**Kick-off: mobile machine-tending robot**

Our customers run short batches on many machines and don't want a fenced robot at each one. They need one robot that drives itself from machine to machine and works beside people: a six-axis collaborative arm with a two-finger gripper, on a self-driving cabinet cart. We plan 500 a year.

**Arm and gripper**
- 5 kg at the tool flange, gripper included, at 850 mm reach, with joints turning at 180°/s.
- Repeatability ±0.2 mm. Base and tool turn at least 300° each way.
- Grips parts up to 90 mm wide and 1.5 kg.
- The load stays up when power fails. Arm sealed to IP54 against workshop dust and splashes.

**Cart**
- No more than 1,050 mm wide and 1,200 mm long with all that is fixed to it, the arm left out. Ready to work, at most 250 kg.
- Arm base 700 to 900 mm above the floor.
- Drives at 1 m/s, keeps its drive over dips and sills of 10 mm, and doesn't tip when the arm stops hard.
- Five hours between charges at an average draw of 300 W. Our chargers are 48 V.
- Sees people on every side. Stop buttons at front, rear and on the teach pendant, which must work 4 m from the cart.

**What it must fit**
- Tools: ISO 9409-1-50-4-M6, with an eight-pin M8 socket giving 24 V at 600 mA.
- Arm base: four M8 screws on a 132 mm circle and two 8 mm pins 116 mm apart, as on our benches.
- Our standard arm controller: 475 × 423 × 268 mm, 15 kg, 230 V in, 48 V out to the arm.

We are a robot maker with our own machining and assembly. Two limits: no press tools for sheet metal, and plastic moulds that only open and close, without side slides.

**Design reasoning**

**What the shoulder has to lift**

The hardest static case is the arm stretched out level. The payload gives 5 × 9.81 × 0.85 = 42 N m at the shoulder. I estimate the links at about 53 N m more, so the shoulder holds about 95 N m and needs a reserve to accelerate. At the wrist, 5 kg at the tool face has a lever of √(94.65² + 82.3²) = 125 mm, or 6.2 N m. The wrist's own weight adds about 2 N m.

These loads fall into two groups, so I draw two joint sizes, three of each. One size throughout would be simpler. But a large joint's gear and motor weigh 1.82 kg against 0.55 kg, and three of them at the wrist add 3.8 kg about 0.82 m out. That is 31 N m more, or 126 N m at a shoulder whose gear is rated at 108.

The links are 425 and 392 mm long. With the last 95 mm step in line, the tool axis gets 912 mm from the shoulder axis, so 850 mm leaves some bend in the elbow.

**One joint, drawn twice**

Repeatability picks the gear. Planetary stages with 3 arcminutes of play would let the tool wander 0.74 mm at 850 mm. I buy hollow strain wave units at 101:1 instead, size 25 and size 14, with crossed rollers that also carry the link.

- Large: the motor gives 1.6 N m, so 162 N m before losses, for 108 rated. The 150 peak takes 14 A.
- Small: 0.25 N m at 1.6 A gives 25 N m before losses, for 11 rated. The 28 peak takes 4 A.
- Speed: 180°/s is 30 rpm, or 3,030 rpm at the motor, which is built for 3,100.

The wires run through the middle. Outside cables would snag on machines. In a large joint a 17 mm bore takes the 4.3 mm bundle, which is held on both sides of the joint and lies loose between, so that it can twist over ±360°. There are no hard stops; the controller counts the turns.

A power cut must lock the joint without breaking the gear. A pin that drops into a rigid wheel would stop the rotor dead at 3,030 rpm. So the pin catches a four-spoked star clamped between spring-loaded washers. It slips at 1.8 N m, which is 182 N m at a large joint, and at 0.3 N m or 30 N m at a small one. The price is a drop of up to 90/101 = 0.9° before a spoke meets the pin.

The housings are sand-cast A356, because the port, the barrel and the wire room behind the port can't be turned from bar. The seats for gear, stator and rear bearing are turned in one chucking. The core can't hold the heights of board and brake pin, so those lands are spot-faced. The blue caps are PC-ABS, drafted for a mould that only opens and closes. So are the pendant's two shells; the socket's hole in their edge is drilled.

Two joints full of parts must be screwed together from outside. The output flange has keyholes: it passes over twelve M4 heads (eight M3 on small joints), turns 10° or 14°, and a spanner tightens the screws through the gap. A rubber band then covers that gap.

The links between are 6063 tube, 86 × 3 and 75 × 2.5 mm, bonded and pinned. A cast bend turns the corner at the elbow.

**A hand that opens 100 mm**

Jaws on rails with 50 mm of travel each need a body over 100 mm wide. Parallel links of 55 mm fold out of a body only 66 mm wide and open from 0.2 to 100 mm. An M6 screw drives a bronze rack nut between two pinions. The gear motor's 0.32 N m × 69 × 0.22 efficiency gives 4.8 N m for both fingers, so 2.4 / 0.055 = 43.6 N at each pad. A 1.5 kg part needs a friction of 14.7 / 87 = 0.17, which dry rubber gives with the arm at rest. The screw locks itself, so the grip survives a power cut.

**A cart that stays down**

The arm's moment sets the width. Without ballast the whole machine weighs 230 kg, or 2,256 N. The two driven wheels carry 340 N each, which leaves 1,576 N on four castors. With the castors swung inward they stand 275 mm from the middle, so one side lifts at 1,576 × 0.275 = 433 N m. I estimate 320 N m from a hard stop of the arm. A cart 200 mm narrower would lift at 276 N m. So the cabinet is 800 × 900 mm. That still leaves too little over the 320, which is only an estimate. So two steel plates of 320 × 200 × 15 mm, 15 kg together, hang under the base plate, before and behind the wheel drives: (1,576 + 147) × 0.275 = 474 N m. The limit of 250 kg allows hardly more.

Rigidly mounted drive wheels would hang in the air over a dip. Each wheel sits on a trailing arm of 6 mm S355. Its spring gives 175 N, times 206/130 at the wheel is 277 N, and the unit's own weight makes up the 340. The wheel falls 13 mm and rises 14 mm onto a rubber buffer. At 9 N m each the wheels push with 225 N together, and they run up to 1.5 m/s.

A 2 mm deck would flex under the foot. The foot therefore bolts through it into a 15 mm plate on two 40 mm square tubes 700 mm apart. Taken alone on those tubes, the plate tilts by 0.00017 rad when 5 kg is picked up at full reach to the side, or 0.15 mm at the tool. The same width of 2 mm sheet would tilt some 420 times as much.

The controller decides the height. It lies on a floor at 454 mm and ends at 722. The arm's plate starts at 783, which leaves room to lift the controller out, and puts the deck at 800. Panels, posts and doors are laser-cut and bent, which needs no press tools.

The battery holds 48 V × 40 Ah = 1,920 Wh against 1,500 Wh for five hours. An inverter makes the controller's 230 V. Two bought safety scanners, each seeing 275°, stand on opposite corners and look along all four sides. Steel tongues of the base plate guard them and set the overall width.

**Wires, assembly and service**

One screened cable goes from the controller to the foot. Inside the arm, 48 V and a data pair pass from drive board to drive board. The supply wires are doubled as far as the elbow. Fuses of 8 A in the controller, 2.5 A at the elbow and 1 A at the tool guard the wires, which get thinner toward the tool.

Each joint is built on the bench, the gear from one end and the brake and electronics from the other. The arm then goes up from the foot, and the caps go on last, once the bus is plugged and tied. In service, a cap off bares the board. The controller leaves through the rear, where a low sill gives 24 mm to spare.

**Against the brief**

- 5 kg at 850 mm: met at the flange, with about 95 of 108 N m at the shoulder and 8.2 of 11 at the wrist. Further out the wrist limits the load.
- 180°/s: met by the motor's rating.
- Repeatability ±0.2 mm: to be tested.
- Turning range: met, ±360° at base and tool. The elbow gets only about ±165° before the wrist meets the base.
- Parts of 90 mm and 1.5 kg: met at rest, with 100 mm and about 7.6 N m at the wrist. About 2 kg is the limit by friction. With coolant on the part and the arm accelerating, the hold isn't shown. It has to be measured, and if the part slips, the pads need a grooved face.
- Load held without power: met at rest, with 182 against 95 N m at the shoulder, after a drop of up to 0.9° in each joint and some slip of the star, up to about 1° more at the shoulder; at the shoulder 0.9° is 13 mm at the tool, and with elbow and wrist 22 mm. If the arm is sinking at 180°/s, the star slips further: the 5 kg alone bring 18 J against 182 - 95 = 87 N m, which is 12° or 0.17 m at the tool before gear losses. The links and the motor's rotor add to that. The full path must be worked out, and the star set tighter if it is too long.
- IP54: to be tested.
- Size: met, 933 × 1,068 mm over scanner guards and cable hook.
- Mass: 245 kg with the ballast. That is a calculated 5 kg under the limit, so the first cart must be weighed.
- Arm base height: met, 800 mm.
- 1 m/s: met, 1.5 m/s on the level.
- 10 mm dips and sills: the wheel travel covers them; climbing a sill on 100 mm castors is to be tested. From a standstill it fails: with the ballast a pair of castors needs 862 × 30/40 = 646 N, and the wheels push with 225. So the vehicle controller takes the sills on its map at a run, and after a stop in front of one it backs off first. The test has to settle speed and jolt; at 1 m/s the cart carries 123 J, and the lift takes 9. If the run fails, the castors need larger wheels.
- Tipping: 474 against an estimated 320 N m with the ballast, to be tested. Without it the cart would lift at 433.
- Five hours: met on capacity, 6.4 h at 300 W. The battery suits the 48 V chargers.
- Sight on all sides and three stop buttons: met in layout; stopping distance to be tested.
- Pendant at 4 m: met on every side, with 6.2 m of cable. On the left and behind, the way round the cart takes 0.7 to 1.5 m of that, the most off the left rear corner, where 4.7 m are left. A cable of 4.5 m would leave 3 m there.
- Tool flange, tool socket, arm base and controller: met, with four M6 on 50 mm, eight pins at 24 V and 600 mA, four M8 on 132 mm with pins 116 mm apart, and 61 mm free above the controller.
- 500 a year: that is 1,500 housings of each size, which sand casting can supply. The hours in our machining and assembly are still to be worked out.
- Working beside people: the joints have no torque sensors, so contact is judged from motor current. The contact forces are to be tested. Stretched out at 180°/s the tool moves at 2.7 m/s, too fast to meet anyone, so the arm keeps the tool to 0.25 m/s while the scanners see a person within its reach. That holds until the tests set another speed, and it costs cycle time. Two loops in the stop cable carry the order to the arm controller. Whether its safety board has a safe input for them is still to be confirmed.

Besides the other tests listed, two things hold up the release: the run at sills, until it is tested, and the slower arm, until the controller's input is confirmed and the contact forces are tested.

design.py (build123d, millimetres) builds the pieces and their assembly, and ends with product, the parts list, where each made piece names the folder of its shop programs. Its other words: bodies: what moves as one, the first standing still; joins: how the copies of a body hold; joints: a tree, each at 0 in the pose drawn; stops: copies that meet at the end of a range; loops: pins that close a linkage; couples: gears, screws, belts and cables; rolls: how it runs on the floor; springs: their two ends; order: each copy with the way it comes from, and how far; show: about six seconds of the product at work; along: threaded on before the wire is fixed; yearly: how many are made in a year; spec: the ratings, loads, sizes and flows of such a product; drives: what moves each axis; tools: tool points with their payload; harnesses: wires and cables with their ends, holds and runs, cut to length; tolerances: datums, sizes and fits that matter, by piece. Part 1 of 5:

FILE: design.py
"""Six-axis collaborative arm, 5 kg at 850 mm, with a two-finger gripper, on a self-driving cabinet cart."""
from collections import namedtuple
from functools import cache
from math import acos, asin, cos, degrees, pi, radians, sin, sqrt, tan
from types import SimpleNamespace as Sizes

from build123d import *


# ---- Arm: axes and pose
SHOULDER_HEIGHT, UPPER_ARM, FOREARM = 89.2, 425, 392.25
WRIST_OFFSET, WRIST_STEP, TOOL_FACE = 109.15, 94.65, 82.3
SHOULDER_STEP = 135.85
YAW, LEAN, RISE = 3, 27.5, 7.5  # base turned, upper arm back from upright, forearm above level
RATIO = 101  # flexspline held, circular spline as output

# ---- Joints. z runs from the output to the cap, x to the side port; the origin is where their axes cross.
LARGE = Sizes(
    name="Large", d=116, wall=4, out=69, port=SHOULDER_STEP - 69, flare=12, end=-58.5, neck=-60.7, rim=37, slope=19,
    top=64, tilt=8, edge=10, cap_wall=2.5, cap_draft=4, post_r=49.5, posts={45: 50, 135: 40, 225: 40, 315: 50}, strip=0,
    flange=3.5, pilot=94, spigot=4.5, m=4, n=12, seam_circle=103, seam_screw=10, bayonet=10, lock=(3, 12),
    gear_d=110, gear=(-61, -27), gear_ring=24, gear_circle=102, gear_screw=30, bulkhead=8.5, output_d=85, output_circle=77, output_screw=12, output_grip=6,
    cam_d=62, cam=(-55, -45), cam_circle=36, cam_screw=(3, 12), collar_d=44, seal=(45, 52),
    stator_d=85, gap_d=63, rotor_bore=51, stack=(-17.5, -2.5), winding=5.5, stator_rim=2.2, lead_way=7.5,
    bearing="6805", journal=25, bearing_d=37, bearing_w=7, race_d=28.8, shaft_bore=20.5, flats=23.4, disc_bore=23, axle_d=19, axle_bore=17, hub=(29, 8),
    deck=(4.5, 10), star_tip=30, star_t=2, spoke=(7, 2), spoke_root=4, pin_r=28, pin_d=4, disc_d=36, track_r=15, lines=1180, magnet_d=30,
    clutch_d=35, clutch_spring=(2.2, 3, 0.5), clutch_force=500, spring_strip=0.6, preload=150,
    board_d=104, board_notch=40, leg_r=45, leg_d=12, plate_screw=25, dowel=(4, 32), lead_y=14,
    axle_plug=(30.5, 7.5), port_plug=(30.5, -16), motor_plug=(14, 31), brake_plug=(-16, -29), wire_top=58, bridge_arm=(-4, 5), bundle=4.3,
    size=25, rated=108, peak=150, motor_torque=1.6, amps=10, grams=(700, 480, 130, 370, 138))
SMALL = Sizes(
    name="Small", d=75, wall=3.3, out=50.5, port=WRIST_STEP - 50.5, flare=8, end=-42, neck=-44.2, rim=21.5, slope=23,
    top=54, tilt=0, edge=9, cap_wall=2, cap_draft=2, post_r=30, posts={60: 40, 180: 40, 300: 40}, strip=20,
    flange=2.5, pilot=57, spigot=3.5, m=3, n=8, seam_circle=65, seam_screw=8, bayonet=14, lock=(2, 10),
    gear_d=70, gear=(-45, -21.5), gear_ring=15, gear_circle=64, gear_screw=20, bulkhead=9.5, output_d=50, output_circle=44, output_screw=10, output_grip=5,
    cam_d=35, cam=(-41, -35), cam_circle=21, cam_screw=(2, 8), collar_d=24.6, seal=(25, 32),
    stator_d=50, gap_d=35, rotor_bore=26, stack=(-14, -6), winding=4, stator_rim=1.6, lead_way=5,
    bearing="6802", journal=15, bearing_d=24, bearing_w=5, race_d=17.9, shaft_bore=11, flats=13.4, disc_bore=13, axle_d=10, axle_bore=8, hub=(16, 6),
    deck=(-0.5, 4), star_tip=21, star_t=1.5, spoke=(3.5, 2), spoke_root=2, pin_r=19.5, pin_d=3, disc_d=26, track_r=11, lines=865, magnet_d=20,
    clutch_d=21, clutch_spring=(1.5, 3, 0.3), clutch_force=140, spring_strip=0.4, preload=55,
    board_d=66, board_notch=25, leg_r=28.5, leg_d=8, plate_screw=20, dowel=(3, 26), lead_y=9,
    axle_plug=(19.5, 5), port_plug=(19.5, -11), motor_plug=(9.5, 18.5), brake_plug=(-14, -21.5), wire_top=48, bridge_arm=(-3, 3), bundle=3.3,
    size=14, rated=11, peak=28, motor_torque=0.25, amps=1.6, grams=(250, 160, 40, 72, 24))
# amps: rms in each phase at the rated torque. Both windings give 0.16 N m an amp, and so 41 V of the bus's 48 at 180 degrees a second; at the peak they take 14 and 4 A.
CAP_LIP, LIP_HEIGHT, GASKET, GASKET_SQUEEZED = 1.5, 4, 2, 1.35
BAND_WALL, BAND_SQUEEZE, BAND_BEAD, BAND_PRESS, PORT_STEP = 1.2, 0.5, (0.4, 1.2), 0.2, 0.3
SLIDE_RING, RING_REBATE, RING_PLAY = 1, 1, 0.2  # the ring stands so far above the output flange, and lies so deep in its rim
AIR_GAP, SPRING_ROOM, BEARING_LIP, SPOT_FACE, SEAL_WIDTH, SEAL_PLATE, SEAL_SINK = 0.6, 2.2, 1.5, 1.2, 4, 2, 0.7
STAR_SPOKES, STAR_PLAY, SHIM, WAVE_PRESS, DISC_HUB, READ_GAP, AXLE_STOP = 4, 0.25, 0.8, 0.1, 4, 1.75, 1
NUT_HEIGHT, NUT_WALL, NUT_PITCH, NUT_TRAVEL, NUT_HOLE = 2.5, 5, 0.5, 0.85, 2.5  # the brake's setting nut
SOLENOID_D, SOLENOID_LENGTH, SOLENOID_NOSE, SOLENOID_ANGLE, BRAKE_STROKE, BRAKE_GAP = 11, 16, (8, 8), 210, 3, 1
PLATE, PLATE_EDGE, LEG_ANGLES, PAD, PAD_SQUEEZED, BOARD, BOARD_LAND = 6, 5.5, (118, 200, 242), 0.5, 0.4, 1.6, 6
DOWEL_X, DOWEL_PLAY = 1.5, 0.1
SCREW_PAD, SCREW_PAD_SLOPE = (16, 12, 3), 30  # on a large housing's bulkhead, over each gear screw
BRIDGE, BRIDGE_X, BRIDGE_WIDTH, BRIDGE_TAB, BRIDGE_POST, BOARD_SCREW_ANGLE, WRIST_PLUG = 1.5, -5.5, 7, 7.5, 12, 155, (17, -19)
FIT, PIN_PRESS, SPIGOT_PLAY, GLUE_GAP, EPOXY_GAP, LEAD_IN = 0.04, 0.02, 0.08, 0.06, 0.15, 0.4

# ---- Foot, tubes, elbow bend, tool flange
FOOT_D, FOOT_SKIRT, FOOT_CIRCLE, FOOT_HOLE, FOOT_PIN = 149, 7, 132, 8.5, 8
FOOT_HEIGHT = SHOULDER_HEIGHT - LARGE.out
FOOT_PIN_ANGLES, FOOT_LOCK_ANGLE, OUTLET_ANGLE, OUTLET_Z, OUTLET_TOP, OUTLET_FLAT = (135, 315), 105, 45, 9, 15, LARGE.d / 2 + 0.05
UPPER_TUBE_D, UPPER_TUBE_WALL, TUBE_FLANGE, TUBE_COLLAR, TUBE_SLEEVE = 86, 3, 4.5, 2.5, 18
FOREARM_D, FOREARM_WALL = 75, 2.5
FOOT_LEDGE, FOOT_EARTH, TUBE_SKIM, TUBE_PIN = (56, 2.5), (37, 160), 1, (4, 6)
ELBOW_STEP = SHOULDER_STEP + WRIST_STEP - WRIST_OFFSET
BEND_FACE, BEND_MOUTH, BEND_MOUTH_D, BEND_SOCKET, BEND_WALL = ELBOW_STEP - LARGE.out, 50, 83, 18, 5
BEND_RIM, BEND_RIM_TAPER = 18, 13  # depth of the rim at the seam, and its run-out into the wall
FOREARM_COLLAR = 82, 77, 4  # across its foot and its top, height
ADAPTER_COLLAR, ADAPTER_SLEEVE, ADAPTER_SCREW_Z = 2, 14, 7
ADAPTER_SEAT = SMALL.out + SMALL.end - SLIDE_RING + ADAPTER_COLLAR
FOREARM_END = FOREARM - SMALL.port - ADAPTER_SEAT
TOOL_D, TOOL_STEP, TOOL_CIRCLE, TOOL_RECESS, TOOL_PIN = 63, 6.5, 50, 31.5, 6  # ISO 9409-1-50-4-M6
TOOL_LENGTH, TOOL_POCKET, TOOL_SOCKET_Z, TOOL_FLAT, TOOL_FLAT_WIDTH, TOOL_SEAM = TOOL_FACE - SMALL.out, 18, -13.5, 36.5, 12, (74.5, -8.3, -7.3)
TOOL_BOARD_D, TOOL_BOARD_FLAT, TOOL_BOARD_X, TOOL_BOARD_PITCH, TOOL_SPACER = 55, 13, -4, 32, 1
CLIP_BORE, CLIP_BAND, CLIP_WIDTH, CLIP_REACH, TOOL_BUS_PLUG = 2.4, 0.8, 6, 6, (-19, 6)  # the clamp on the bus

# ---- Gripper. z runs out from the tool face, the fingers open along x.
MOUNT_D, MOUNT_PLATE, CHEEK_WIDTH, CHEEK, CHEEK_TOP, CHEEK_PLAY = 72, 9, 22, 5, 28, 0.1
CHEEK_HOLE_Y, CHEEK_SCREW_Z, CHEEK_PIN_Z, CHEEK_PIN = 6.5, 21, 14, (5, 10)
PULL_THREAD = 3, 6  # in the outer end of each cheek pin
BODY_HALF, BODY_SKIN, BODY_FLANK = 15, 2, 27
BODY_OUTLINE = [(BODY_FLANK, MOUNT_PLATE), (BODY_FLANK, 68), (33, 82), (33, 102), (14, 120)]
BODY_ROOM, BODY_SCREWS, MOTOR_WAY = (48, 25, 63), ((-17, 14), (17, 14), (-22, 72), (22, 72)), 25
OUTER_PIVOT, INNER_PIVOT, PIVOT_PIN, DRIVE_PIN, DRIVE_PIN_R = (17, 95), (7.5, 111.5), 4, 3, 6
LINK, LINK_WIDTH, LINK_DEPTH, LINK_FORK, FORK_PLAY = 55, 9, 20, 21, 0.2
FINGER_ANGLE, FINGER_SHUT, FINGER_OPEN = 29, 2.7, 73
KNUCKLE, KNUCKLE_R, KNUCKLE_HEAD, TIP_PLATE, TIP_WIDTH, TIP_SPAN, TIP_SCREWS, TIP_RUBBER, TIP_PAD, TIP_ROUND = 8, 5, (5.5, 20), 3, 16, (5, 37), (9, 16), 2, 16, 7.5
MODULE, PINION_TEETH, BACKLASH, RACK_TEETH, NUT_WING = 1, 22, 0.1, 5, 5
LEAD_SCREW, SCREW_HUB, SCREW_END, SCREW_BEARING, SCREW_CLIP, KEEPER = 6, 12.4, 108, (10, 22, 6), (1, 9.6), 1.5
GEARMOTOR_D, GEARMOTOR_LENGTH, GEARMOTOR_CIRCLE, CARRIER, CARRIER_PIN_X = 22, 58, 17, (34, 25.7, 15), 13.5
GRIPPER_BOARD, GRIPPER_BOARD_X, BOARD_GROOVE, GRIPPER_SOCKET_Z = (33, 27.6), -13.6, 0.9, 56

# ---- Cart. Sizes are about its middle; the arm stands on the origin.
CART_WIDTH, CART_LENGTH, CORNER_CUT, POST_LEG, ARM_Y = 800, 900, 35, 30, 235
DECK, OPENING_TOP, OPENING_BOTTOM, CABINET_BOTTOM = 800, 768, 498, 452  # height above the floor
SHEET, PANEL, RETURN, PANEL_DEPTH, PANEL_RECESS, PANEL_GAP = 2, 1.5, 25, 22, 2, 1.5
EDGE_BREAK = 0.3  # on the cut edges of sheets and plates; it isn't drawn
LAP, LAP_SCREW, LAP_SCREW_IN, VENT, VENT_PITCH = 22, 14, 60, (60, 5), (14, 75)
REAR_SILL = 24, 12  # low, so that the control box passes it with 24 to spare
DOOR_DEPTH, DOOR_GAP, HINGE_GAP, PIVOT_IN, DOOR_SWING = 20, 3, 4, 11, 111.5
LATCH, LATCH_CUT, LATCH_OFFSET, TONGUE, TONGUE_PLAY, MULLION = (50, 102), (40, 90), 52, 3, 0.6, (40, 5)
DECK_SCREW_X, DECK_GROMMET, GROMMET_HOLE = 355, (108, 76), 48
TUBE, TUBE_WALL, FRAME, ARM_PLATE = 40, 3, 350, (740, 240, 15)
CASTOR_HEIGHT, CASTOR_WHEEL, CASTOR_TRAIL, CASTOR_AT, CASTOR_HOLES = 128, 100, 35, (310, 360), (80, 60)
BASE_PLATE, CHASSIS_TOP, WHEEL_D, WHEEL_WIDTH, WHEEL_X, SWING, SWING_X = 8, 3, 160, 50, 340, 6, 305
SWING_PIVOT, SWING_LOW, SWING_WIDTH, SWING_TAB, SWING_BEND, SWING_BLOCK = (-130, -12), -32, 72, 32, 10, (25, 80, 57)
SWING_TOP, SWING_NECK, SWING_TIP, BUFFER_AT, BUFFER, BUFFER_PLATE = (40, 38), (56, 18), (130, 6), (112, 34), (30, 40), 2
WHEEL_SPRING_AT, WHEEL_SPRING, WHEEL_SPRING_FREE, SPRING_POST, STOP_WASHER = (76, -20, 41), (34, 3, 8), 120, (20, 97), (34, 11, 3)
BATTERY, INVERTER, CONTROLLER, SCANNER, CONTROL_BOX = (330, 240, 200), (240, 150, 80), (220, 160, 70), (80, 80, 80), (475, 423, 268)
UNIT_FOOT, UNIT_EAR, MOTOR_HOLE_X, FLOOR_HOLE, SCANNER_HOLE_Z = 3, 12, 70, (0, 230), 161
MAIN_SWITCH_X, EARTH_AT, EARTH_RING = 250, ((-240, 250), (-150, 160)), 1
BALLAST, BALLAST_AT, BALLAST_SINK = (320, 200, 15), 170, 6  # under the base plate, before and behind the wheel drives; its screws' heads are sunk
SCANNER_OUT, SCANNER_SCREWS, SCANNER_GUARD, WHEEL_SLOT, ARM_WINDOW, WHEEL_ARCH = 48, (44, 44), 10, (WHEEL_WIDTH + 14, WHEEL_D + 6), (26, 116), 52
REAR_STOP_AT, FRONT_STOP_AT, LAMP_AT = (-220, 710), (-285, 405), (-290, 260)
HANK_AT, HANK_R, HANK_TURNS, HANK_PITCH, HOOK = (180, 325), 88, 10.5, 8, (30, 30, 100, 24)  # the stowed pendant cable
FITTING_AT, AERIAL_AT, AERIAL_TOP = (280, 524), (310, 420), 553

# ---- Teach pendant. x right, y up, z out of the screen, from the middle of its back.
PENDANT, PENDANT_SPLIT, PENDANT_CORNER, PENDANT_EDGE, PENDANT_WALL, PENDANT_DRAFT = (294, 243, 44), 28, 15, 6, 2.5, 2
PENDANT_WING = 15, -60, -10  # it is wider beside the buttons: by how much, and between which heights it widens
PENDANT_NOTCHES = 4, 65, 12, 14  # in the rear edge of its left side: number, pitch, diameter, length
PENDANT_AT, PENDANT_STANDOFF, LEDGE = (3, 644), 7, (80, 42)
SCREEN, SCREEN_AT, POWER_AT, STOP_AT, BUTTON_HOLE = (246, 186), (-8, 3), (137, 76), (136, 18), 16.2
PENDANT_SCREWS, HANGERS, HANGER_ROWS, HANGER_DROP, PENDANT_SOCKET = (260, 216), 180, (70, -55), 12, (85, 16)
WELL, WELL_WALL, WELL_ROOT = 8, 2, PENDANT_WALL / 2  # the hollow posts of the back shell, for screws and screen buffers
SCREEN_RIM, SCREEN_TAPE, SCREEN_POSTS, SCREEN_BUFFER, BUFFER_SQUEEZE, FREEDRIVE_AT = 7, 0.8, (230, 170), (10, 5), 0.4, (50, 85)

# ---- Standard sizes
PITCH = {2: 0.4, 2.5: 0.45, 3: 0.5, 4: 0.7, 5: 0.8, 6: 1, 8: 1.25, 10: 1.5, 12: 1.5}
CAP_HEAD = {2: (3.8, 1.5), 3: (5.5, 2.5), 4: (7, 3), 5: (8.5, 4), 6: (10, 5), 8: (13, 6)}  # ISO 4762: head, key
BUTTON_HEAD = {3: (5.7, 1.65, 2), 4: (7.6, 2.2, 2.5), 8: (14, 4.4, 5), 10: (17.5, 5.5, 6)}  # ISO 7380: head, height, key
SUNK_HEAD = {3: 6.72}  # ISO 10642
HEX_HEAD, HEX_WASHER = {3: (5.5, 2), 4: (7, 2.8)}, 0.5  # ISO 4017: across flats, height; its captive washer is 2 d across
CLINCH, CLINCH_SHANK = {5: (6.4, 8.7, 2), 6: (8.7, 11, 4)}, 0.9  # self-clinching nuts: hole, body, height
CLEAR = {2: 2.4, 3: 3.4, 4: 4.5, 5: 5.5, 6: 6.6, 8: 9}

CUT, UP, DOWN = Mode.SUBTRACT, (Align.CENTER, Align.CENTER, Align.MIN), (Align.CENTER, Align.CENTER, Align.MAX)
Bore = namedtuple("Bore", "at d depth kind pitch", defaults=("drill", None))  # at: its mouth, z out of the metal
Turned = namedtuple("Turned", "outside inside grooves", defaults=((), ()))  # (diameter, z[, chamfer]) rising; (diameter, from, to)
Fold = namedtuple("Fold", "start end legs radius", defaults=(None,))  # on the flat's edge, metal to its left; legs: (angle, outside length)
Folded = namedtuple("Folded", "flat thickness folds holes", defaults=((), ()))

for s in (LARGE, SMALL):  # heights that follow from the sizes
    s.r = s.d / 2
    s.neck_d = s.d - 2 * BAND_WALL
    s.mouth = s.spigot + s.hub[1]  # so far beyond the seam the wires leave the axle
    s.front_bearing = s.cam[0] - 1 - s.bearing_w
    s.spring = s.deck[0] + s.bearing_w
    s.boss = s.spring + SPRING_ROOM + BEARING_LIP
    s.clutch = s.boss + 0.5 + SHIM  # on the spring seat lie three nested springs, washer, star, washer and nut
    s.star = s.clutch + s.clutch_spring[0] + SHIM
    s.nut = s.star + s.star_t + SHIM
    s.disc = s.nut + NUT_HEIGHT + NUT_TRAVEL
    s.board = s.disc + DISC_HUB + READ_GAP
    s.plate = s.board - PAD_SQUEEZED
    s.bridge = s.board + BOARD + BRIDGE_POST
    s.riser = s.stator_d / 2 + 6  # where the wires pass the motor
    s.magnet = s.board + BOARD + 2.4
    s.axle_end = s.magnet + 6
    s.lead_z = s.stack[1] + s.winding / 2 + 0.5


# ================================================================ Places
def frame(origin, x, z):
    return Plane(origin=origin, x_dir=x, z_dir=z).location


def facing(origin, z):
    return Plane(origin=origin, z_dir=z).location


def polar(r, angle, z=0):
    return r * cos(radians(angle)), r * sin(radians(angle)), z


def circle_of(d, n, z=0, start=None):
    start = 180 / n if start is None else start
    return [Rot(0, 0, start + 360 * k / n) * Pos(d / 2, 0, z) for k in range(n)]


def corners(x, y, z=0):
    return [Pos(i * x / 2, j * y / 2, z) for i in (-1, 1) for j in (-1, 1)]


def port(s):
    """The side port's face; x points to its lock screw."""
    return frame((s.port, 0, 0), (0, 0, 1), (1, 0, 0))


def sloping(z, angle):
    return Plane(Pos(0, 0, z) * Rot(0, -angle, 0))


FLIP = Rot(180, 0, 0)
FOOT = Pos(0, 0, DECK)
FOOT_SEAM = Pos(0, 0, FOOT_HEIGHT) * Rot(0, 0, FOOT_LOCK_ANGLE)
OUTLET = Rot(0, 0, OUTLET_ANGLE) * frame((OUTLET_FLAT, 0, OUTLET_Z), (0, 1, 0), (1, 0, 0))
BASE = Pos(0, 0, DECK + SHOULDER_HEIGHT) * Rot(0, 0, YAW)
SHOULDER = BASE * port(LARGE) * Pos(0, 0, LARGE.out) * Rot(0, 0, -LEAN)
ELBOW = SHOULDER * Pos(UPPER_ARM, 0, 0) * Rot(0, 0, 180)
BEND = SHOULDER * Pos(UPPER_ARM, 0, -ELBOW_STEP) * Rot(0, 0, LEAN + 90 - RISE)
BEND_SEAM = Pos(0, 0, BEND_FACE)
WRIST_1 = BEND * frame((FOREARM, 0, 0), (-1, 0, 0), (0, 0, -1))
WRIST_2 = WRIST_1 * Rot(0, 0, -90 - RISE) * Pos(0, 0, -SMALL.out) * port(SMALL).inverse()
WRIST_3 = WRIST_2 * Rot(0, 0, -90) * Pos(0, 0, -SMALL.out) * port(SMALL).inverse()
TOOL = WRIST_3 * Rot(0, 0, 180) * Pos(0, 0, -SMALL.out)
TOOL_SOCKET = frame((TOOL_FLAT, 0, TOOL_SOCKET_Z), (0, 0, -1), (1, 0, 0))
TOOL_TO_GRIPPER = frame((0, 0, -TOOL_LENGTH), (0, -1, 0), (0, 0, -1))
GRIPPER = TOOL * TOOL_TO_GRIPPER
GRIPPER_SOCKET = frame((-BODY_FLANK, -6, GRIPPER_SOCKET_Z), (0, 0, -1), (-1, 0, 0))
TUBE_ENDS = [SHOULDER * port(LARGE), ELBOW * port(LARGE)]
WRIST_ADAPTER = WRIST_1 * port(SMALL)

Axle = namedtuple("Axle", "name s number at seam housing_link output_link")
AXES = [Axle("base", LARGE, 1, BASE, FOOT * FOOT_SEAM, "shoulder link", "cart"),
        Axle("shoulder", LARGE, 2, SHOULDER, BASE * port(LARGE), "upper arm", "shoulder link"),
        Axle("elbow", LARGE, 3, ELBOW, BEND * BEND_SEAM, "upper arm", "forearm"),
        Axle("wrist 1", SMALL, 1, WRIST_1, WRIST_2 * port(SMALL), "forearm", "wrist 1 link"),
        Axle("wrist 2", SMALL, 2, WRIST_2, WRIST_3 * port(SMALL), "wrist 1 link", "wrist 2 link"),
        Axle("wrist 3", SMALL, 3, WRIST_3, TOOL, "wrist 2 link", "hand")]

CART = Pos(0, -ARM_Y, 0)
CHASSIS_FLOOR, CHASSIS_CEILING = CASTOR_HEIGHT + BASE_PLATE, CABINET_BOTTOM - CHASSIS_TOP
SIDE_OPENING, END_OPENING = (size - 2 * (CORNER_CUT + POST_LEG) for size in (CART_LENGTH, CART_WIDTH))
OPENING, OPENING_Z, REAR_OPENING = OPENING_TOP - OPENING_BOTTOM, (OPENING_TOP + OPENING_BOTTOM) / 2, OPENING_TOP - CABINET_BOTTOM - REAR_SILL[0]
SKIRT, SKIRT_Z = CHASSIS_CEILING - CHASSIS_FLOOR, (CHASSIS_CEILING + CHASSIS_FLOOR) / 2
RAIL, RAIL_Z = 2 * FRAME + TUBE, DECK - SHEET - ARM_PLATE[2] - TUBE / 2
RAIL_ENDS = [frame((i * FRAME, j * RAIL / 2, RAIL_Z), (1, 0, 0), (0, j, 0)) for i in (-1, 1) for j in (-1, 1)]
CABINET_LEG = RAIL_Z - TUBE / 2 - CABINET_BOTTOM - SHEET
DOOR = ((SIDE_OPENING - 2 * HINGE_GAP) / 2 - DOOR_GAP, OPENING - 2 * DOOR_GAP)


def wall(turn, z, recess=PANEL_RECESS):
    """A wall of the cart: 0 front, 90 right, 180 rear, 270 left. y is up and z points inward."""
    half = (CART_WIDTH if turn % 180 else CART_LENGTH) / 2
    return CART * Rot(0, 0, turn) * frame((0, recess - half, z), (-1, 0, 0), (0, 1, 0))


def cut_corners(z):
    """Front left, rear left, front right, rear right. y is up and z points inward."""
    return [CART * frame((i * (CART_WIDTH - CORNER_CUT) / 2, j * (CART_LENGTH - CORNER_CUT) / 2, z), (j, -i, 0), (-i, -j, 0))
            for i in (-1, 1) for j in (-1, 1)]


Cover = namedtuple("Cover", "at across along")  # its opening; it laps over the frame at both ends of x
COVERS = {"Front skirt-1": Cover(wall(0, SKIRT_Z, -PANEL), END_OPENING, SKIRT), "Rear skirt-1": Cover(wall(180, SKIRT_Z, -PANEL), END_OPENING, SKIRT),
          "Side skirt-1": Cover(wall(90, SKIRT_Z, -PANEL), SIDE_OPENING, SKIRT), "Side skirt-2": Cover(wall(270, SKIRT_Z, -PANEL), SIDE_OPENING, SKIRT),
          "Side panel-1": Cover(wall(90, OPENING_Z, -PANEL) * Rot(0, 0, 90), OPENING, SIDE_OPENING),
          "Rear panel-1": Cover(wall(180, OPENING_TOP - REAR_OPENING / 2, -PANEL) * Rot(0, 0, 90), REAR_OPENING, END_OPENING)}
FRONT, FRONT_SKIRT, REAR_SKIRT, REAR_PANEL = wall(0, OPENING_Z), *[COVERS[copy].at for copy in ("Front skirt-1", "Rear skirt-1", "Rear panel-1")]
DOORS = [wall(270, OPENING_Z, 0) * Rot(0, 0, turn) * Pos(DOOR_GAP + DOOR[0] / 2, 0, 0) for turn in (0, 180)]  # hinged at +x
DOOR_PIVOTS = [facing((DOOR[0] / 2 - PIVOT_IN, j * DOOR[1] / 2, PIVOT_IN), (0, -j, 0)) for j in (-1, 1)]
DOOR_LATCH = Pos(LATCH_OFFSET - DOOR_GAP - DOOR[0] / 2, 0, 0)
LATCHES = [door * DOOR_LATCH * Rot(0, 0, turn) for door, turn in zip(DOORS, (0, 180))]
LATCH_BARREL, TONGUE_Z = Pos(0, -27, 0), DOOR_DEPTH + MULLION[1] + TONGUE_PLAY
BARRELS = [latch * LATCH_BARREL * Rot(0, 0, turn) for latch, turn in zip(LATCHES, (0, 180))]
CASTORS = [p * Rot(0, 0, -90) for p in corners(2 * CASTOR_AT[0], 2 * CASTOR_AT[1], CASTOR_HEIGHT)]
WHEEL_DRIVES = [Rot(0, 0, turn) * frame((SWING_X - SWING, 0, WHEEL_D / 2), (0, 1, 0), (1, 0, 0)) for turn in (0, 180)]
DRIVE_SCREWS = corners(64, 44)
SWING_ARMS = [CART * p * Pos(0, 0, SWING) * Rot(0, 180, 0) for p in WHEEL_DRIVES]  # from the axle: y up, z inward
HANDS, OVER_AXLE = (-1, 1), CASTOR_HEIGHT - WHEEL_D / 2  # the right arm mirrors the left one: both trail behind their pivots
WHEEL_SPRING_FITTED = OVER_AXLE - WHEEL_SPRING_AT[1]


def swing_holes(hand):
    eye = Pos(hand * SWING_PIVOT[0], SWING_PIVOT[1], 0)
    return [eye * FLIP, eye * Pos(0, 0, SWING_WIDTH)]


def spring_seat(hand):
    return frame((hand * WHEEL_SPRING_AT[0], *WHEEL_SPRING_AT[1:]), (1, 0, 0), (0, 1, 0))


def buffer_seat(hand):
    return frame((hand * BUFFER_AT[0], WHEEL_SPRING_AT[1], BUFFER_AT[1]), (1, 0, 0), (0, 1, 0))


SWING_EYES = [[arm * p for p in swing_holes(hand)] for arm, hand in zip(SWING_ARMS, HANDS)]
SPRING_SEATS = [arm * spring_seat(hand) for arm, hand in zip(SWING_ARMS, HANDS)]
BUFFER_SEATS = [arm * buffer_seat(hand) for arm, hand in zip(SWING_ARMS, HANDS)]
POST_ENDS = [seat * Pos(0, 0, WHEEL_SPRING_FITTED - SPRING_POST[1]) for seat in SPRING_SEATS]
UNITS = {"Battery-1": (BATTERY, Pos(0, -180, CHASSIS_FLOOR)), "Inverter-1": (INVERTER, Pos(-160, 170, CHASSIS_FLOOR)),
         "Vehicle controller-1": (CONTROLLER, Pos(150, 170, CHASSIS_FLOOR))}
SCANNER_CORNERS = cut_corners(CHASSIS_FLOOR)[2:0:-1]  # front right and rear left: each scanner looks along two sides
SCANNERS = [corner * frame((0, 0, -SCANNER_OUT), (-1, 0, 0), (0, 1, 0)) for corner in SCANNER_CORNERS]
CONTROL_BOX_AT = Pos(0, -75, CABINET_BOTTOM + SHEET)
UNIT_PLACES = {**{copy: CART * at for copy, (_, at) in UNITS.items()}, "Control box-1": CART * CONTROL_BOX_AT,
               "Laser scanner-1": SCANNERS[0], "Laser scanner-2": SCANNERS[1]}
COLLAR, COLLAR_D = 3, {"ferrule": 10, "XT60": 22, "C13": 34, "M8": 12, "M12": 16, "M17": 22, "M23": 30, "RJ45": 22, "SMA": 9}


def sockets(size, side, z, **kinds):
    """Along the front (side -1) or the rear face of a unit, each with its x and its kind."""
    return {name: (frame((x, side * size[1] / 2, z), (1, 0, 0), (0, side, 0)), kind) for name, (x, kind) in kinds.items()}


SOCKETS = {
    "Battery": sockets(BATTERY, 1, 40, inverter=(-130, "XT60"), controller=(130, "XT60")) | sockets(BATTERY, 1, 160, charger=(-130, "M17 2"), switch=(-90, "M8 3")),
    "Inverter": sockets(INVERTER, -1, 40, battery=(30, "XT60")) | sockets(INVERTER, 1, 40, mains=(60, "C13"), earth=(-80, "ferrule")),
    "Vehicle controller": sockets(CONTROLLER, -1, 40, battery=(-20, "XT60"), front=(60, "M12 12"), aerial=(90, "SMA"))
    | sockets(CONTROLLER, 1, 40, stop=(-85, "M12 12"), network=(-50, "RJ45"), rear=(40, "M12 12"), rear_stop=(-15, "M8 4"), rear_lamp=(80, "M8 3"))
    | {name: (Pos(x, -55, CONTROLLER[2]), kind) for name, x, kind in (("front_stop", 30, "M8 4"), ("front_lamp", 60, "M8 3"))}
    | {name: (Pos(x, -55, CONTROLLER[2]), "M17 9") for name, x in (("right", -45), ("left", -85))} | {"interlock": (Pos(-85, 55, CONTROLLER[2]), "M8 5")},
    "Laser scanner": sockets(SCANNER, 1, SCANNER_HOLE_Z - CHASSIS_FLOOR, controller=(0, "M12 12")),
    "Control box": sockets(CONTROL_BOX, 1, 150, arm=(DECK_GROMMET[0], "M23 8"), pendant=(190, "M17 12"), mains=(-50, "C13"), stop=(0, "M12 12"),
                           network=(40, "RJ45"), earth=(-150, "ferrule"))}
CABINET_SCREWS = corners(2 * FRAME - 2 * TUBE, 2 * FRAME + 2 * TUBE)
PENDANT_PLACE = CART * frame((PENDANT_AT[0], -CART_LENGTH / 2 - PENDANT_STANDOFF, PENDANT_AT[1]), (1, 0, 0), (0, -1, 0))
PENDANT_INLET = Pos(PENDANT_SOCKET[0], (PENDANT_SPLIT - PENDANT_SOCKET[1]) * tan(radians(PENDANT_DRAFT)) - PENDANT[1] / 2,
                    PENDANT_SOCKET[1]) * Rot(90 + PENDANT_DRAFT, 0, 0)
HANGER_PLACES = [Pos(-PENDANT_AT[0] + i * HANGERS / 2, PENDANT_AT[1] + y - OPENING_Z, 0) * FLIP for y in HANGER_ROWS for i in (-1, 1)]
FITTING = Pos(-FITTING_AT[0], FITTING_AT[1] - OPENING_Z, 0) * Rot(0, 180, 0)
AERIAL = Pos(-AERIAL_AT[0], AERIAL_AT[1] - SKIRT_Z, 0) * Rot(0, 180, 0)
MAIN_SWITCH = Pos(-MAIN_SWITCH_X, AERIAL_AT[1] - SKIRT_Z, 0) * Rot(0, 180, 0)
EARTH_STUDS = [Pos(*EARTH_AT[0], CABINET_BOTTOM) * FLIP, Pos(*EARTH_AT[1], CABINET_BOTTOM), Pos(0, ARM_Y, 0) * Pos(polar(*FOOT_EARTH, DECK))]  # the coat is masked round them
EARTH_FACES = [p * Pos(0, 0, sheet) for p, sheet in zip(EARTH_STUDS, (CHASSIS_TOP, SHEET, FOOT_LEDGE[1]))]


def on_end(side, x, z):
    """A place on the front (side -1) or rear covers; y is up and z points outward."""
    return CART * frame((x, side * (CART_LENGTH / 2 + PANEL), z), (-side, 0, 0), (0, side, 0))


STOP_PLACES = [PENDANT_PLACE * Pos(*STOP_AT, PENDANT[2]), on_end(-1, *FRONT_STOP_AT), on_end(1, *REAR_STOP_AT)]
LAMPS = [on_end(side, -side * LAMP_AT[0], LAMP_AT[1]) for side in (-1, 1)]
HANK_PLACE = on_end(-1, *HANK_AT)
HOOK_PLACE = HANK_PLACE * Pos(0, HANK_R - 5 + SHEET, 0)


# ================================================================ Features
def disc(d, z0, z1, at=Pos(), mode=Mode.ADD):
    with Locations(*[p * Pos(0, 0, z0) for p in (at if isinstance(at, list) else [at])]):
        Cylinder(d / 2, z1 - z0, align=UP, mode=mode)


def slab(size, z0, z1, radius=0, at=Pos(), mode=Mode.ADD, taper=0):
    with BuildSketch(Plane(at * Pos(0, 0, z0))) as outline:
        RectangleRounded(*size[:2], radius) if radius else Rectangle(*size[:2])
    extrude(outline.sketch, z1 - z0, taper=taper, mode=mode)


def hexagon(flats, z0, z1, mode=Mode.ADD):
    with BuildSketch(Plane.XY.offset(z0)) as outline:
        RegularPolygon(flats / 2, 6, major_radius=False)
    extrude(outline.sketch, z1 - z0, mode=mode)


def chamfered(steps):
    """(radius, z) along a turned contour, with its corners broken."""
    points, out = [Vector(d / 2, z) for d, z, *_ in steps], []
    for k, (p, step) in enumerate(zip(points, steps)):
        out += [p + (points[k + i] - p).normalized() * step[2] for i in (-1, 1)] if len(step) > 2 else [p]
    return [(p.X, p.Y) for p in out]


def spin(shape, mode=Mode.ADD):
    outside = chamfered(shape.outside)
    inside = chamfered(shape.inside) or [(0, outside[0][1]), (0, outside[-1][1])]
    with BuildSketch(Plane.XZ) as section:
        Polygon(*outside, *inside[::-1], align=None)
        for d, z0, z1 in shape.grooves:
            with Locations((d / 2, z0)):
                Rectangle(max(r for r, _ in outside), z1 - z0, align=Align.MIN, mode=CUT)
    revolve(section.sketch.rotate(Axis.Z, 180), Axis.Z, mode=mode)


def ring(d, bore, z0, z1, mode=Mode.ADD):
    spin(Turned([(d, z0), (d, z1)], [(bore, z0), (bore, z1)]), mode)


def bores(places, d, depth, kind="drill", pitch=None):
    """kind: drill, ream and tap go through; blind tap, blind ream and counterbore end at their depth."""
    return [Bore(p, d, depth, kind, pitch or (PITCH[d] if "tap" in kind else None)) for p in places]


def drill(holes):
    tools = [Solid.make_cylinder(h.d / 2, h.depth + 0.3, Plane(h.at * Pos(0, 0, -h.depth))) for h in holes]
    tools += [Solid.make_cylinder((h.d - h.pitch) / 2, 3 * h.pitch, Plane(h.at * Pos(0, 0, -h.depth - 2 * h.pitch)))
              for h in holes if h.kind == "blind tap"]
    if tools:
        add(tools, mode=CUT)


def fold_legs(fold, t):
    """Each leg of a fold: the frame where its bend starts (x onward, y along the bend), its angle and its straight length.
    The inside radius is one thickness, unless the fold has its own."""
    along, outside = (Vector(fold.end) - Vector(fold.start)).normalized(), (fold.radius or t) + t
    at = frame(fold.start, (along.Y, -along.X, 0), (0, 0, 1))
    setbacks = [outside * tan(radians(angle / 2)) for angle, _ in fold.legs] + [0]
    for k, (angle, length) in enumerate(fold.legs):
        straight, bent = length - setbacks[k] - setbacks[k + 1], at * Pos(0, 0, outside) * Rot(0, -angle, 0) * Pos(0, 0, -outside)
        yield at, bent, angle, straight
        at = bent * Pos(straight, 0, 0)


def sheet_metal(shape):
    t = shape.thickness
    with BuildPart() as piece:
        extrude(shape.flat, t, dir=(0, 0, 1))
        for fold in shape.folds:
            width = (Vector(fold.end) - Vector(fold.start)).length
            for at, bent, angle, straight in fold_legs(fold, t):
                edge = Face.make_rect(width, t, Plane(at * frame((0, width / 2, t / 2), (0, 1, 0), (1, 0, 0))))
                revolve(edge, Axis((at * Pos(0, 0, (fold.radius or t) + t)).position, -at.y_axis.direction), angle)
                slab((straight, width), 0, t, at=bent * Pos(straight / 2, width / 2, 0))
        drill(shape.holes)
    return piece.part


def turned_piece(shape, holes=()):
    with BuildPart() as piece:
        spin(shape)
        drill(holes)
    return piece.part


# ================================================================ Standard parts
@cache
def make_cap_screw(d, length):
    head, key = CAP_HEAD[d]
    with BuildPart() as screw:
        spin(Turned([(d, -length), (d, 0), (head, 0), (head, 0.9 * d), (head - 0.2 * d, d)]))
        hexagon(key, 0.45 * d, d, CUT)
    return screw.part


@cache
def make_button_screw(d, length):
    head, height, key = BUTTON_HEAD[d]
    with BuildPart() as screw:
        disc(head, 0, height)
        fillet(screw.edges().sort_by(Axis.Z)[-1], 0.85 * height)
        disc(d, -length, 0)
        hexagon(key, 0.35 * height, height, CUT)
    return screw.part


def make_sunk_screw(d, length):
    with BuildPart() as screw:
        spin(Turned([(d, -length), (d, (d - SUNK_HEAD[d]) / 2), (SUNK_HEAD[d], 0)]))
        hexagon(2, -1.1, 0, CUT)
    return screw.part


def make_hex_screw(d, length):
    """The origin is under its captive washer."""
    with BuildPart() as screw:
        disc(2 * d, 0, HEX_WASHER)
        hexagon(HEX_HEAD[d][0], HEX_WASHER, HEX_WASHER + HEX_HEAD[d][1])
        disc(d, HEX_WASHER - length, 0)
    return screw.part


def make_tapping_screw(d, length):
    with BuildPart() as screw:
        disc(1.9 * d, 0, 0.73 * d)
        fillet(screw.edges().sort_by(Axis.Z)[-1], 0.4 * d)
        disc(d, -length, 0)
        for size in ((d, 0.2 * d), (0.2 * d, d)):
            slab(size, 0.3 * d, d, mode=CUT)
    return screw.part


def make_shoulder_screw(shoulder, d=6, m=5, length=6, head=(10, 3)):
    """The origin is the shoulder's foot."""
    with BuildPart() as screw:
        spin(Turned([(m, -length), (m, 0), (d, 0), (d, shoulder), (head[0], shoulder), (head[0], shoulder + head[1])]))
        hexagon(d / 2, shoulder + head[1] / 3, shoulder + head[1], CUT)
    return screw.part


@cache
def make_ring(d, bore, z0, z1):
    """A washer or spacer."""
    with BuildPart() as piece:
        ring(d, bore, z0, z1)
    return piece.part


@cache
def make_wave_washer(d, bore, strip, height):
    """Three waves. height: as fitted, from the origin up; it presses into both its seats."""
    rise = height - strip + 2 * WAVE_PRESS
    edges = [Edge.make_spline([polar(size / 2, angle, rise * cos(radians(1.5 * angle)) ** 2 - WAVE_PRESS) for angle in range(0, 360, 15)],
                              periodic=True, parameters=list(range(25))) for size in (bore, d)]
    with BuildPart() as washer:
        add(Solid.extrude(Face.make_surface_from_curves(*edges), (0, 0, strip)))
    return washer.part


def make_clutch_spring(s):
    height, count, strip = s.clutch_spring
    return make_wave_washer(s.clutch_d, s.journal + 0.6, strip, height - (count - 1) * strip)


def make_circlip(d, thickness, groove):
    """DIN 471."""
    with BuildPart() as clip:
        ring(d + 4, groove, 0, thickness)
        slab((6, 2), 0, thickness, at=Pos(d / 2, 0, 0), mode=CUT)
    return clip.part


def make_pin(d, length):
    return turned_piece(Turned([(d - 0.6, 0), (d, 0.3), (d, length - 0.3), (d - 0.6, length)]))


def make_pull_dowel(d, length):
    with BuildPart() as pin:
        add(make_pin(d, length))
        disc(PULL_THREAD[0], 0, PULL_THREAD[1], mode=CUT)
    return pin.part


def make_set_screw(d, length):
    with BuildPart() as screw:
        disc(d, -length, 0)
        hexagon(d / 2, -length / 2, 0, CUT)
    return screw.part


def make_clinch_nut(m):
    hole, body, height = CLINCH[m]
    return turned_piece(Turned([(hole, -CLINCH_SHANK), (hole, 0), (body, 0), (body, height)], [(m, -CLINCH_SHANK), (m, height)]))


def make_earth_nut():
    with BuildPart() as nut:
        hexagon(8, 0, 4.7)
        spin(Turned([(7.5, 4.7), (6.4, 6.2)]))
        disc(5, 0, 6.2, mode=CUT)
    return nut.part


@cache
def make_standoff(length):
    with BuildPart() as post:
        hexagon(5.5, 0, length)
        disc(3, -6, 0)
        disc(3, length - 8, length, mode=CUT)
    return post.part


def make_grommet(hole, sheet, wall=2.5):
    lip, bore = int(1.15 * hole), hole - 2 * wall
    return turned_piece(Turned([(lip - 3, -3), (lip, -1.5), (lip, 0), (hole, 0), (hole, sheet), (lip, sheet), (lip, sheet + 1.5), (lip - 3, sheet + 3)],
                               [(bore, -3), (bore, sheet + 3)]))


CLIP_LOOP = facing((0, -CLIP_REACH, CLIP_BORE / 2 + CLIP_BAND), (1, 0, 0))


def make_p_clip():
    """The origin is under its screw; the wires run along x."""
    with BuildPart() as clip:
        disc(CLIP_WIDTH, 0, 2 * CLIP_BAND)
        slab((CLIP_WIDTH, CLIP_REACH), 0, 2 * CLIP_BAND, at=Pos(0, -CLIP_REACH / 2, 0))
        disc(CLIP_BORE + 2 * CLIP_BAND, -CLIP_WIDTH / 2, CLIP_WIDTH / 2, CLIP_LOOP)
        disc(CLIP_BORE, -CLIP_WIDTH, CLIP_WIDTH, CLIP_LOOP, CUT)
        disc(3.2, 0, 2 * CLIP_BAND, mode=CUT)
    return clip.part


def make_cable_gland():
    with BuildPart() as gland:
        spin(Turned([(12, -7), (12, 0), (14, 0), (14, 13), (10, 16)]))
        hexagon(15, 0, 3)
        hexagon(15, 6, 11)
        disc(7.5, -7, 16, mode=CUT)
    return gland.part


def make_m8_socket():
    return turned_piece(Turned([(8, -4), (8, 0), (10, 0), (10, 1.5), (7, 1.5), (7, 6)]))


def make_m8_plug():
    """Angled; its cable leaves along x."""
    with BuildPart() as plug:
        disc(10, 1.5, 8)
        slab((20, 10), 7, 16, 3, at=Pos(5, 0, 0))
        fillet(plug.faces().sort_by(Axis.Z)[-1].edges(), 2)
        disc(7, 14, 20, at=facing((0, 0, 11.5), (1, 0, 0)))
        disc(7, 1.5, 6, mode=CUT)
    return plug.part


# ================================================================ Joint: housing and cap
def port_flare(s):
    """The side port, which grows out of the barrel in one blend."""
    def section(u):
        points = []
        for k in range(48):
            across, high = sin(k * pi / 24), cos(k * pi / 24)
            mouth = Vector(s.port, (s.r - PORT_STEP) * across, (s.r - PORT_STEP) * high)
            crease = Vector(sqrt(s.r ** 2 - (0.98 * mouth.Y) ** 2), mouth.Y, mouth.Z)
            y = (s.r - 1) * across
            root = Vector(sqrt((s.r - 0.5) ** 2 - y ** 2), y, (s.r + s.flare * (0.3 + 2.2 * across ** 2)) * high)
            a, b, c = (1 - u) ** 2, 3 * u * (1 - u), u ** 2
            points.append((root * a + crease * b + mouth * c) / (a + b + c) if u >= 0 else Vector(0, 0.9 * y, root.Z))
        return Wire([Edge.make_spline(points, periodic=True, parameters=list(range(49)))])

    buried, sections = section(-1), [section(k / 16) for k in range(17)]
    skin = [*Shell.make_loft([buried, sections[0]], True).faces(), *Shell.make_loft(sections).faces()]
    return Solid(Shell([Face(buried), *skin, Face(sections[-1])])).fix()


def housing_skin(s, stock=0):
    flare = port_flare(s)
    with BuildPart() as skin:
        Cylinder(s.r, 2 * s.d, rotation=(0, 0, 180))
        add(flare)
        split(bisect_by=Plane.XY.offset(s.neck - stock))
        split(bisect_by=sloping(s.rim, s.slope).offset(stock), keep=Keep.BOTTOM)
    return skin.part


def housing_room(s):
    """The cored room under the cap and behind the port, where the wires rise past the motor.
    The bulkhead over the gear is thinner than the ring round the stator that feeds it, so that it freezes first."""
    bulkhead, floor = s.gear[1] + s.bulkhead, s.deck[1] + SPOT_FACE
    with BuildPart() as room:
        disc(s.pilot - 3, 0, s.port + 5, at=Rot(0, 90, 0))
        spin(Turned([(s.d + 1, -s.d), (s.d + 1, bulkhead, 2), (s.stator_d + 7, bulkhead, 1.5), (s.stator_d + 7, floor)]), CUT)
        slab((2 * s.post_r * cos(radians(min(s.posts))), s.d), -s.d, floor, mode=CUT)
        disc(9, -s.d, floor, [Pos(polar(s.post_r, angle)) for angle in s.posts], CUT)
        if s is LARGE:
            for place in circle_of(s.d - s.wall - SCREW_PAD[0], s.n, bulkhead):
                if place.position.X > s.r / 2:
                    slab(SCREW_PAD, 0, SCREW_PAD[2], 5, place, CUT, SCREW_PAD_SLOPE)
        disc(s.d - 2 * s.wall, floor, s.d)
        spin(Turned([(s.bearing_d + 10, floor), (s.bearing_d + 7, s.boss + SPOT_FACE)]), CUT)
    return room.part


def housing_seats(s):
    """Neck and groove for the band, and the seats of gear, seal plate, stator and rear bearing, all turned in one chucking."""
    coil, band, plate, ledge = s.stator_d - 2 * s.stator_rim + 1.2, s.neck_d, s.stator_d + 4, s.gear[1] + SEAL_SINK + SEAL_PLATE
    return Turned([(band, s.neck), (band, s.end), (s.d + 1, s.end)],
                  [(s.gear_d + 0.6, s.neck), (s.gear_d, s.neck + 0.3), (s.gear_d, s.gear[1]), (plate, s.gear[1], LEAD_IN), (plate, ledge),
                   (s.stator_d + GLUE_GAP, ledge, LEAD_IN), (s.stator_d + GLUE_GAP, s.stack[1]), (coil, s.stack[1]), (coil, s.deck[0]), (s.bearing_d, s.deck[0], LEAD_IN),
                   (s.bearing_d, s.spring + SPRING_ROOM), (s.race_d + 1, s.spring + SPRING_ROOM), (s.race_d + 1, s.boss + 1)],
                  [(band - 2 * BAND_BEAD[0], s.end - BAND_BEAD[1], s.end)])


def lock_screw(s, length=None):
    """Its tip bears on the mate's spigot and keeps the bayonet from turning back."""
    return facing(((s.pilot - SPIGOT_PLAY) / 2 + (length or s.lock[1]), 0, s.lock[0] / 2 - s.spigot), (1, 0, 0))


def seam_holes(s, at):
    wall_thickness = s.r - s.pilot / 2
    return (bores([at * p for p in circle_of(s.seam_circle, s.n)], s.m, s.seam_screw - s.flange + 3 * PITCH[s.m], "blind tap")
            + bores([at * lock_screw(s) * Pos(0, 0, wall_thickness - s.lock[1] + SPIGOT_PLAY / 2)], s.lock[0], wall_thickness + 0.2, "tap"))


def post_places(s):
    return [(Pos(polar(s.post_r, angle, s.deck[1])), length) for angle, length in s.posts.items()]


def leg_places(s, z=0):
    return [Pos(polar(s.leg_r, angle, z)) for angle in LEG_ANGLES]


def plate_screws(s):
    return leg_places(s, s.plate - s.m - 0.3)


def board_screws(s, z=0):
    """The first two are the posts of the wire bridge."""
    return [Pos(BRIDGE_X, j * sqrt(s.leg_r ** 2 - BRIDGE_X ** 2), z) for j in (-1, 1)] + [Pos(polar(s.leg_r, BOARD_SCREW_ANGLE, z))]


def dowel_places(s, z):
    """Two pins stand in the housing and pass through cooling plate and board: they keep both encoders' sensors within 0.15 of their places."""
    return [Pos(DOWEL_X, j * s.leg_r, z) for j in (-1, 1)]


def dowel_foot(s):
    return s.board + BOARD + 0.5 - s.dowel[1]


def dowel_holes(s):
    floor = s.deck[1] + SPOT_FACE
    return bores(dowel_places(s, floor), s.dowel[0] - PIN_PRESS, floor - dowel_foot(s) + 0.5, "blind ream")


def housing_holes(s):
    lead_way = facing((s.stator_d / 2 + 4, s.lead_y, s.lead_z), (1, 0, 0))
    return (seam_holes(s, port(s)) + bores([lead_way], s.lead_way, s.winding + 7, "counterbore")
            + bores([p * FLIP for p in circle_of(s.gear_circle, s.n, s.gear[1])], s.m, s.gear_screw - s.gear_ring + 1.2, "blind tap")
            + bores([p for p, _ in post_places(s)], 3, 8, "blind tap")
            + bores(leg_places(s, s.deck[1]), s.m, s.deck[1] + s.plate_screw - plate_screws(s)[0].position.Z + 1.2, "blind tap"))


def spot_faces(s):
    """They set the heights of board, brake pin and cap, which the sand core can't hold."""
    posts = [p * Pos(0, 0, SPOT_FACE) for p, _ in post_places(s)]
    return bores(posts, 7, SPOT_FACE, "counterbore") + bores(leg_places(s, s.deck[1] + SPOT_FACE), s.leg_d + 1, SPOT_FACE, "counterbore")


def boss_face(s):
    """The top of the bearing's boss is faced too: the brake's seat turns close over it."""
    return Bore(Pos(0, 0, s.boss + SPOT_FACE), s.bearing_d + 10, SPOT_FACE, "counterbore")

def make_housing(s):
    skin, room, seats = housing_skin(s), housing_room(s), housing_seats(s)
    with BuildPart() as housing:
        add(skin)
        add(room, mode=CUT)
        spin(Turned(seats.inside), CUT)
        ring(s.d + 6, s.neck_d, s.neck, s.end, CUT)
        ring(s.d + 6, *seats.grooves[0], CUT)
        disc(s.pilot, -s.spigot - 0.5, 1, at=port(s), mode=CUT)
        drill(spot_faces(s) + [boss_face(s)])
        drill(housing_holes(s) + dowel_holes(s))
    return housing.part


def cap_plane(s):
    return sloping(s.rim, s.slope).offset(GASKET_SQUEEZED)


def cap_form(s, inset=0):
    """The cap's outside, or with an inset its inside, running on below its sloping rim."""
    radius, taper = s.r + 0.7 - inset, tan(radians(s.cap_draft + 1) / 2)
    low = s.rim - s.r * tan(radians(s.slope))
    with BuildPart() as form:
        with Locations(Pos(0, 0, low) * Rot(0, (s.cap_draft - 1) / 2, 0) * Pos(0, 0, -10)):  # the tall back leans in more than the low front
            Cone(radius + 10 * taper, radius - s.d * taper, s.d + 10, align=UP)
        split(bisect_by=sloping(s.top - inset, s.tilt), keep=Keep.BOTTOM)
        fillet(form.faces().sort_by(Axis.Z)[-1].edges(), s.edge - inset)
        if s.strip and not inset:  # raised strip down the back
            with BuildSketch(Plane.XZ.rotated((0, 0, 180 - degrees(s.strip / s.d)))):
                Polygon((radius - 3, 0), (radius + 0.6, 0), (radius - 0.6, s.top - s.edge - 3), (radius - 3, s.top - s.edge), align=None)
            revolve(axis=Axis.Z, revolution_arc=2 * degrees(s.strip / s.d))
        for angle, length in s.posts.items():  # notches for the screws
            seat = Rot(0, 0, angle) * Pos(s.post_r + 10, 0, s.deck[1] + length + s.cap_wall - inset)
            with BuildSketch(Plane(seat)):
                SlotCenterToCenter(20, 6.6 + 2 * inset)
            extrude(amount=20, taper=-4, mode=CUT)
    return form.part


def cap_skin(s):
    form, seat = cap_form(s), cap_plane(s)
    with BuildPart() as lip:
        Cone(s.r + CAP_LIP + 0.3, s.r + CAP_LIP + 0.3 - s.d * tan(radians(1)), s.d, align=UP)
        split(bisect_by=seat.offset(LIP_HEIGHT), keep=Keep.BOTTOM)
    with BuildPart() as skin:
        add(form)
        add(lip.part)
        split(bisect_by=seat)
        disc(CLEAR[3], -0.5, s.cap_wall + 1, at=[p * Pos(0, 0, length) for p, length in post_places(s)], mode=CUT)
    return skin.part


def make_cap(s):
    skin, room = cap_skin(s), cap_form(s, s.cap_wall)
    with BuildPart() as cap:
        add(skin)
        add(room, mode=CUT)
    return cap.part


def gasket_shape(s):
    with BuildSketch() as flat:
        Ellipse(s.r / cos(radians(s.slope)), s.r)
        Ellipse((s.r - s.wall) / cos(radians(s.slope)), s.r - s.wall, mode=CUT)
    return Folded(flat.sketch, GASKET)


def make_gasket(s):
    return sheet_metal(gasket_shape(s))


def sealing_band_shape(s):
    """It is stretched onto the housing's neck, with its bead in the groove, and presses the slide ring on the output flange."""
    low, high, bore = s.flange + SLIDE_RING - BAND_PRESS, s.out + s.end, s.d - 2 * (BAND_WALL + BAND_SQUEEZE)
    step, bead = high - BAND_BEAD[1] + 0.1, bore - 2 * BAND_BEAD[0]
    return Turned([(s.d, low), (s.d, high)], [(bore + 0.6, low), (bore, step), (bead, step), (bead, high)])


def make_sealing_band(s):
    return turned_piece(sealing_band_shape(s))


def slide_ring_shape(s):
    """With the band off it slides back onto the housing's neck, and leaves a spanner 4.8 of room at a large seam and 3.8 at a small one."""
    return Turned(*[[(d, -RING_REBATE), (d, SLIDE_RING)] for d in (s.d, s.neck_d + RING_PLAY)])


def make_slide_ring(s):
    return turned_piece(slide_ring_shape(s))


# ================================================================ Joint: drive
def keyholes(s):
    """The heads of the seam screws pass the wide ends; the joint is then turned, and they are tightened through the gap under the band."""
    with BuildSketch() as slots:
        for k in range(s.n):
            angle = (k + 0.5) * 360 / s.n
            SlotArc(Edge.make_circle(s.seam_circle / 2, start_angle=angle, end_angle=angle + s.bayonet), CLEAR[s.m])
            with Locations(polar(s.seam_circle / 2, angle + s.bayonet)):
                Circle(HEX_HEAD[s.m][0] / sqrt(3) + 0.25)
    return slots.sketch


def spigot_and_rim(s, thickness):
    pilot = s.pilot - SPIGOT_PLAY
    return [(pilot - 0.6, -s.spigot), (pilot, 0.3 - s.spigot), (pilot, 0), (s.d, 0, 0.3), (s.d, thickness, 0.3)]


def output_flange_shape(s):
    """Its hub grips the hollow axle over about one diameter, so that the encoder ring at the far end runs true within 0.08."""
    face, seat, hub, stop = s.out + s.gear[0], s.out + s.front_bearing, s.hub[0], AXLE_STOP - s.mouth
    top, register, rim = seat + s.bearing_w, s.cam_d + 2 - FIT, s.flange - RING_REBATE
    return Turned([(hub - 2, -s.mouth), (hub, 1 - s.mouth), (hub, -s.spigot), *spigot_and_rim(s, rim), (s.neck_d, rim), (s.neck_d, s.flange, 0.3),
                   (s.output_d + 1, s.flange), (s.output_d + 1, face), (register, face), (register, face + 2, 0.3),
                   (s.bearing_d + 6, face + 2), (s.bearing_d + 6, top)],
                  [(s.axle_bore + 1, -s.mouth), (s.axle_bore, 0.5 - s.mouth), (s.axle_bore, stop), (s.axle_d - FIT, stop),
                   (s.axle_d - FIT, seat - 1, LEAD_IN), (s.bearing_d - 3, seat - 1),
                   (s.bearing_d - 3, seat), (s.bearing_d, seat), (s.bearing_d, top - LEAD_IN), (s.bearing_d + 2 * LEAD_IN, top)])


def output_screws(s):
    return [p * FLIP for p in circle_of(s.output_circle, s.n, s.out + s.gear[0] - s.output_grip, 0)]


def output_flange_holes(s):
    mouths, through = [p * FLIP for p in circle_of(s.output_circle, s.n, -s.spigot, 0)], s.spigot + s.out + s.gear[0]
    return bores(mouths, CLEAR[s.m], through) + bores(mouths, CAP_HEAD[s.m][0] + 0.5, through - s.output_grip, "counterbore")


def make_output_flange(s):
    with BuildPart() as flange:
        spin(output_flange_shape(s))
        extrude(keyholes(s), s.flange, dir=(0, 0, 1), mode=CUT)
        drill(output_flange_holes(s))
    return flange.part


def gear_race(s, play):
    """The crossed rollers' track between the gear's two rings."""
    middle, d = s.gear[1] - s.gear_ring / 2 - 1, s.output_d + play
    return [(d, middle - 3), (d + 6, middle), (d, middle + 3)]


def make_gear_flexspline(s):
    """Outer bearing ring with the hat-shaped flexspline."""
    back, front, d = s.gear[1], s.gear[1] - s.gear_ring, s.gear_d - 0.02
    with BuildPart() as gear:
        spin(Turned([(d, front), (d, back - 0.5), (d - 1, back)], [(s.output_d + 0.1, front), *gear_race(s, 0.1), (s.output_d + 0.1, back)]))
        ring(s.output_d + 1, s.cam_d + 0.1, back - 1, back)
        ring(s.cam_d + 1.4, s.cam_d + 0.1, s.cam[0], back)
        drill(bores(circle_of(s.gear_circle, s.n, back), CLEAR[s.m], s.gear_ring))
    return gear.part


def gear_output_holes(s):
    return bores([p * FLIP for p in circle_of(s.output_circle, s.n, s.gear[0], 0)], s.m, 2 * s.m + 0.5, "tap")


def make_gear_output(s):
    """Circular spline with the inner bearing ring."""
    front, back = s.gear[0], s.gear[1] - 2
    return turned_piece(Turned([(s.output_d, front), *gear_race(s, 0), (s.output_d, back)], [(s.cam_d + 2, front), (s.cam_d + 2, back)]),
                        gear_output_holes(s))


def cam_screws(s, z):
    return [p * FLIP for p in circle_of(s.cam_circle, 4, z)]


def make_wave_generator(s):
    (front, back), m = s.cam, s.cam_screw[0]
    return turned_piece(Turned([(s.journal + 1.8, front - 1), (s.journal + 1.8, front), (s.cam_d, front, 0.5), (s.cam_d, back)],
                               [(s.journal + 0.02, front - 1), (s.journal + 0.02, back - 0.5), (s.journal + 1, back)]),
                        bores(cam_screws(s, front), CLEAR[m], back - front) + bores(cam_screws(s, front), CAP_HEAD[m][0] + 0.3, m, "counterbore"))


def motor_shaft_shape(s):
    front, back, d, seat, land = s.front_bearing, s.board - READ_GAP, s.journal, s.rotor_bore - FIT, s.gear[1] - 3
    shoulder, collar_end = s.rotor_bore + 3, s.cam[1] + 2 * s.cam_screw[0]
    return Turned([(d - 0.6, front), (d, front + 0.3), (d, s.cam[1]), (s.collar_d, s.cam[1], 0.3), (s.collar_d, land), (s.seal[0], land + 1.5),
                   (s.seal[0], s.stack[0] - 2), (shoulder, s.stack[0] - 2),
                   (shoulder, s.stack[0]), (seat, s.stack[0]), (seat, s.stack[1], LEAD_IN), (s.race_d - 0.4, s.stack[1]), (s.race_d - 0.4, s.deck[0]),
                   (d, s.deck[0]), (d, s.disc, 0.3), (s.disc_bore, s.disc), (s.disc_bore, back - 0.3), (s.disc_bore - 0.6, back)],  # the last shoulder sets the disc's read gap
                  [(s.shaft_bore, front), (s.shaft_bore, back)], [(d + 3, collar_end, land)])


def shaft_flats(s):
    """They drive the brake's two washers."""
    with BuildSketch(Plane.XY.offset(s.clutch + 0.5)) as flats:
        with GridLocations(0, s.flats + 4, 1, 2):
            Rectangle(s.journal, 4)
    return flats.sketch
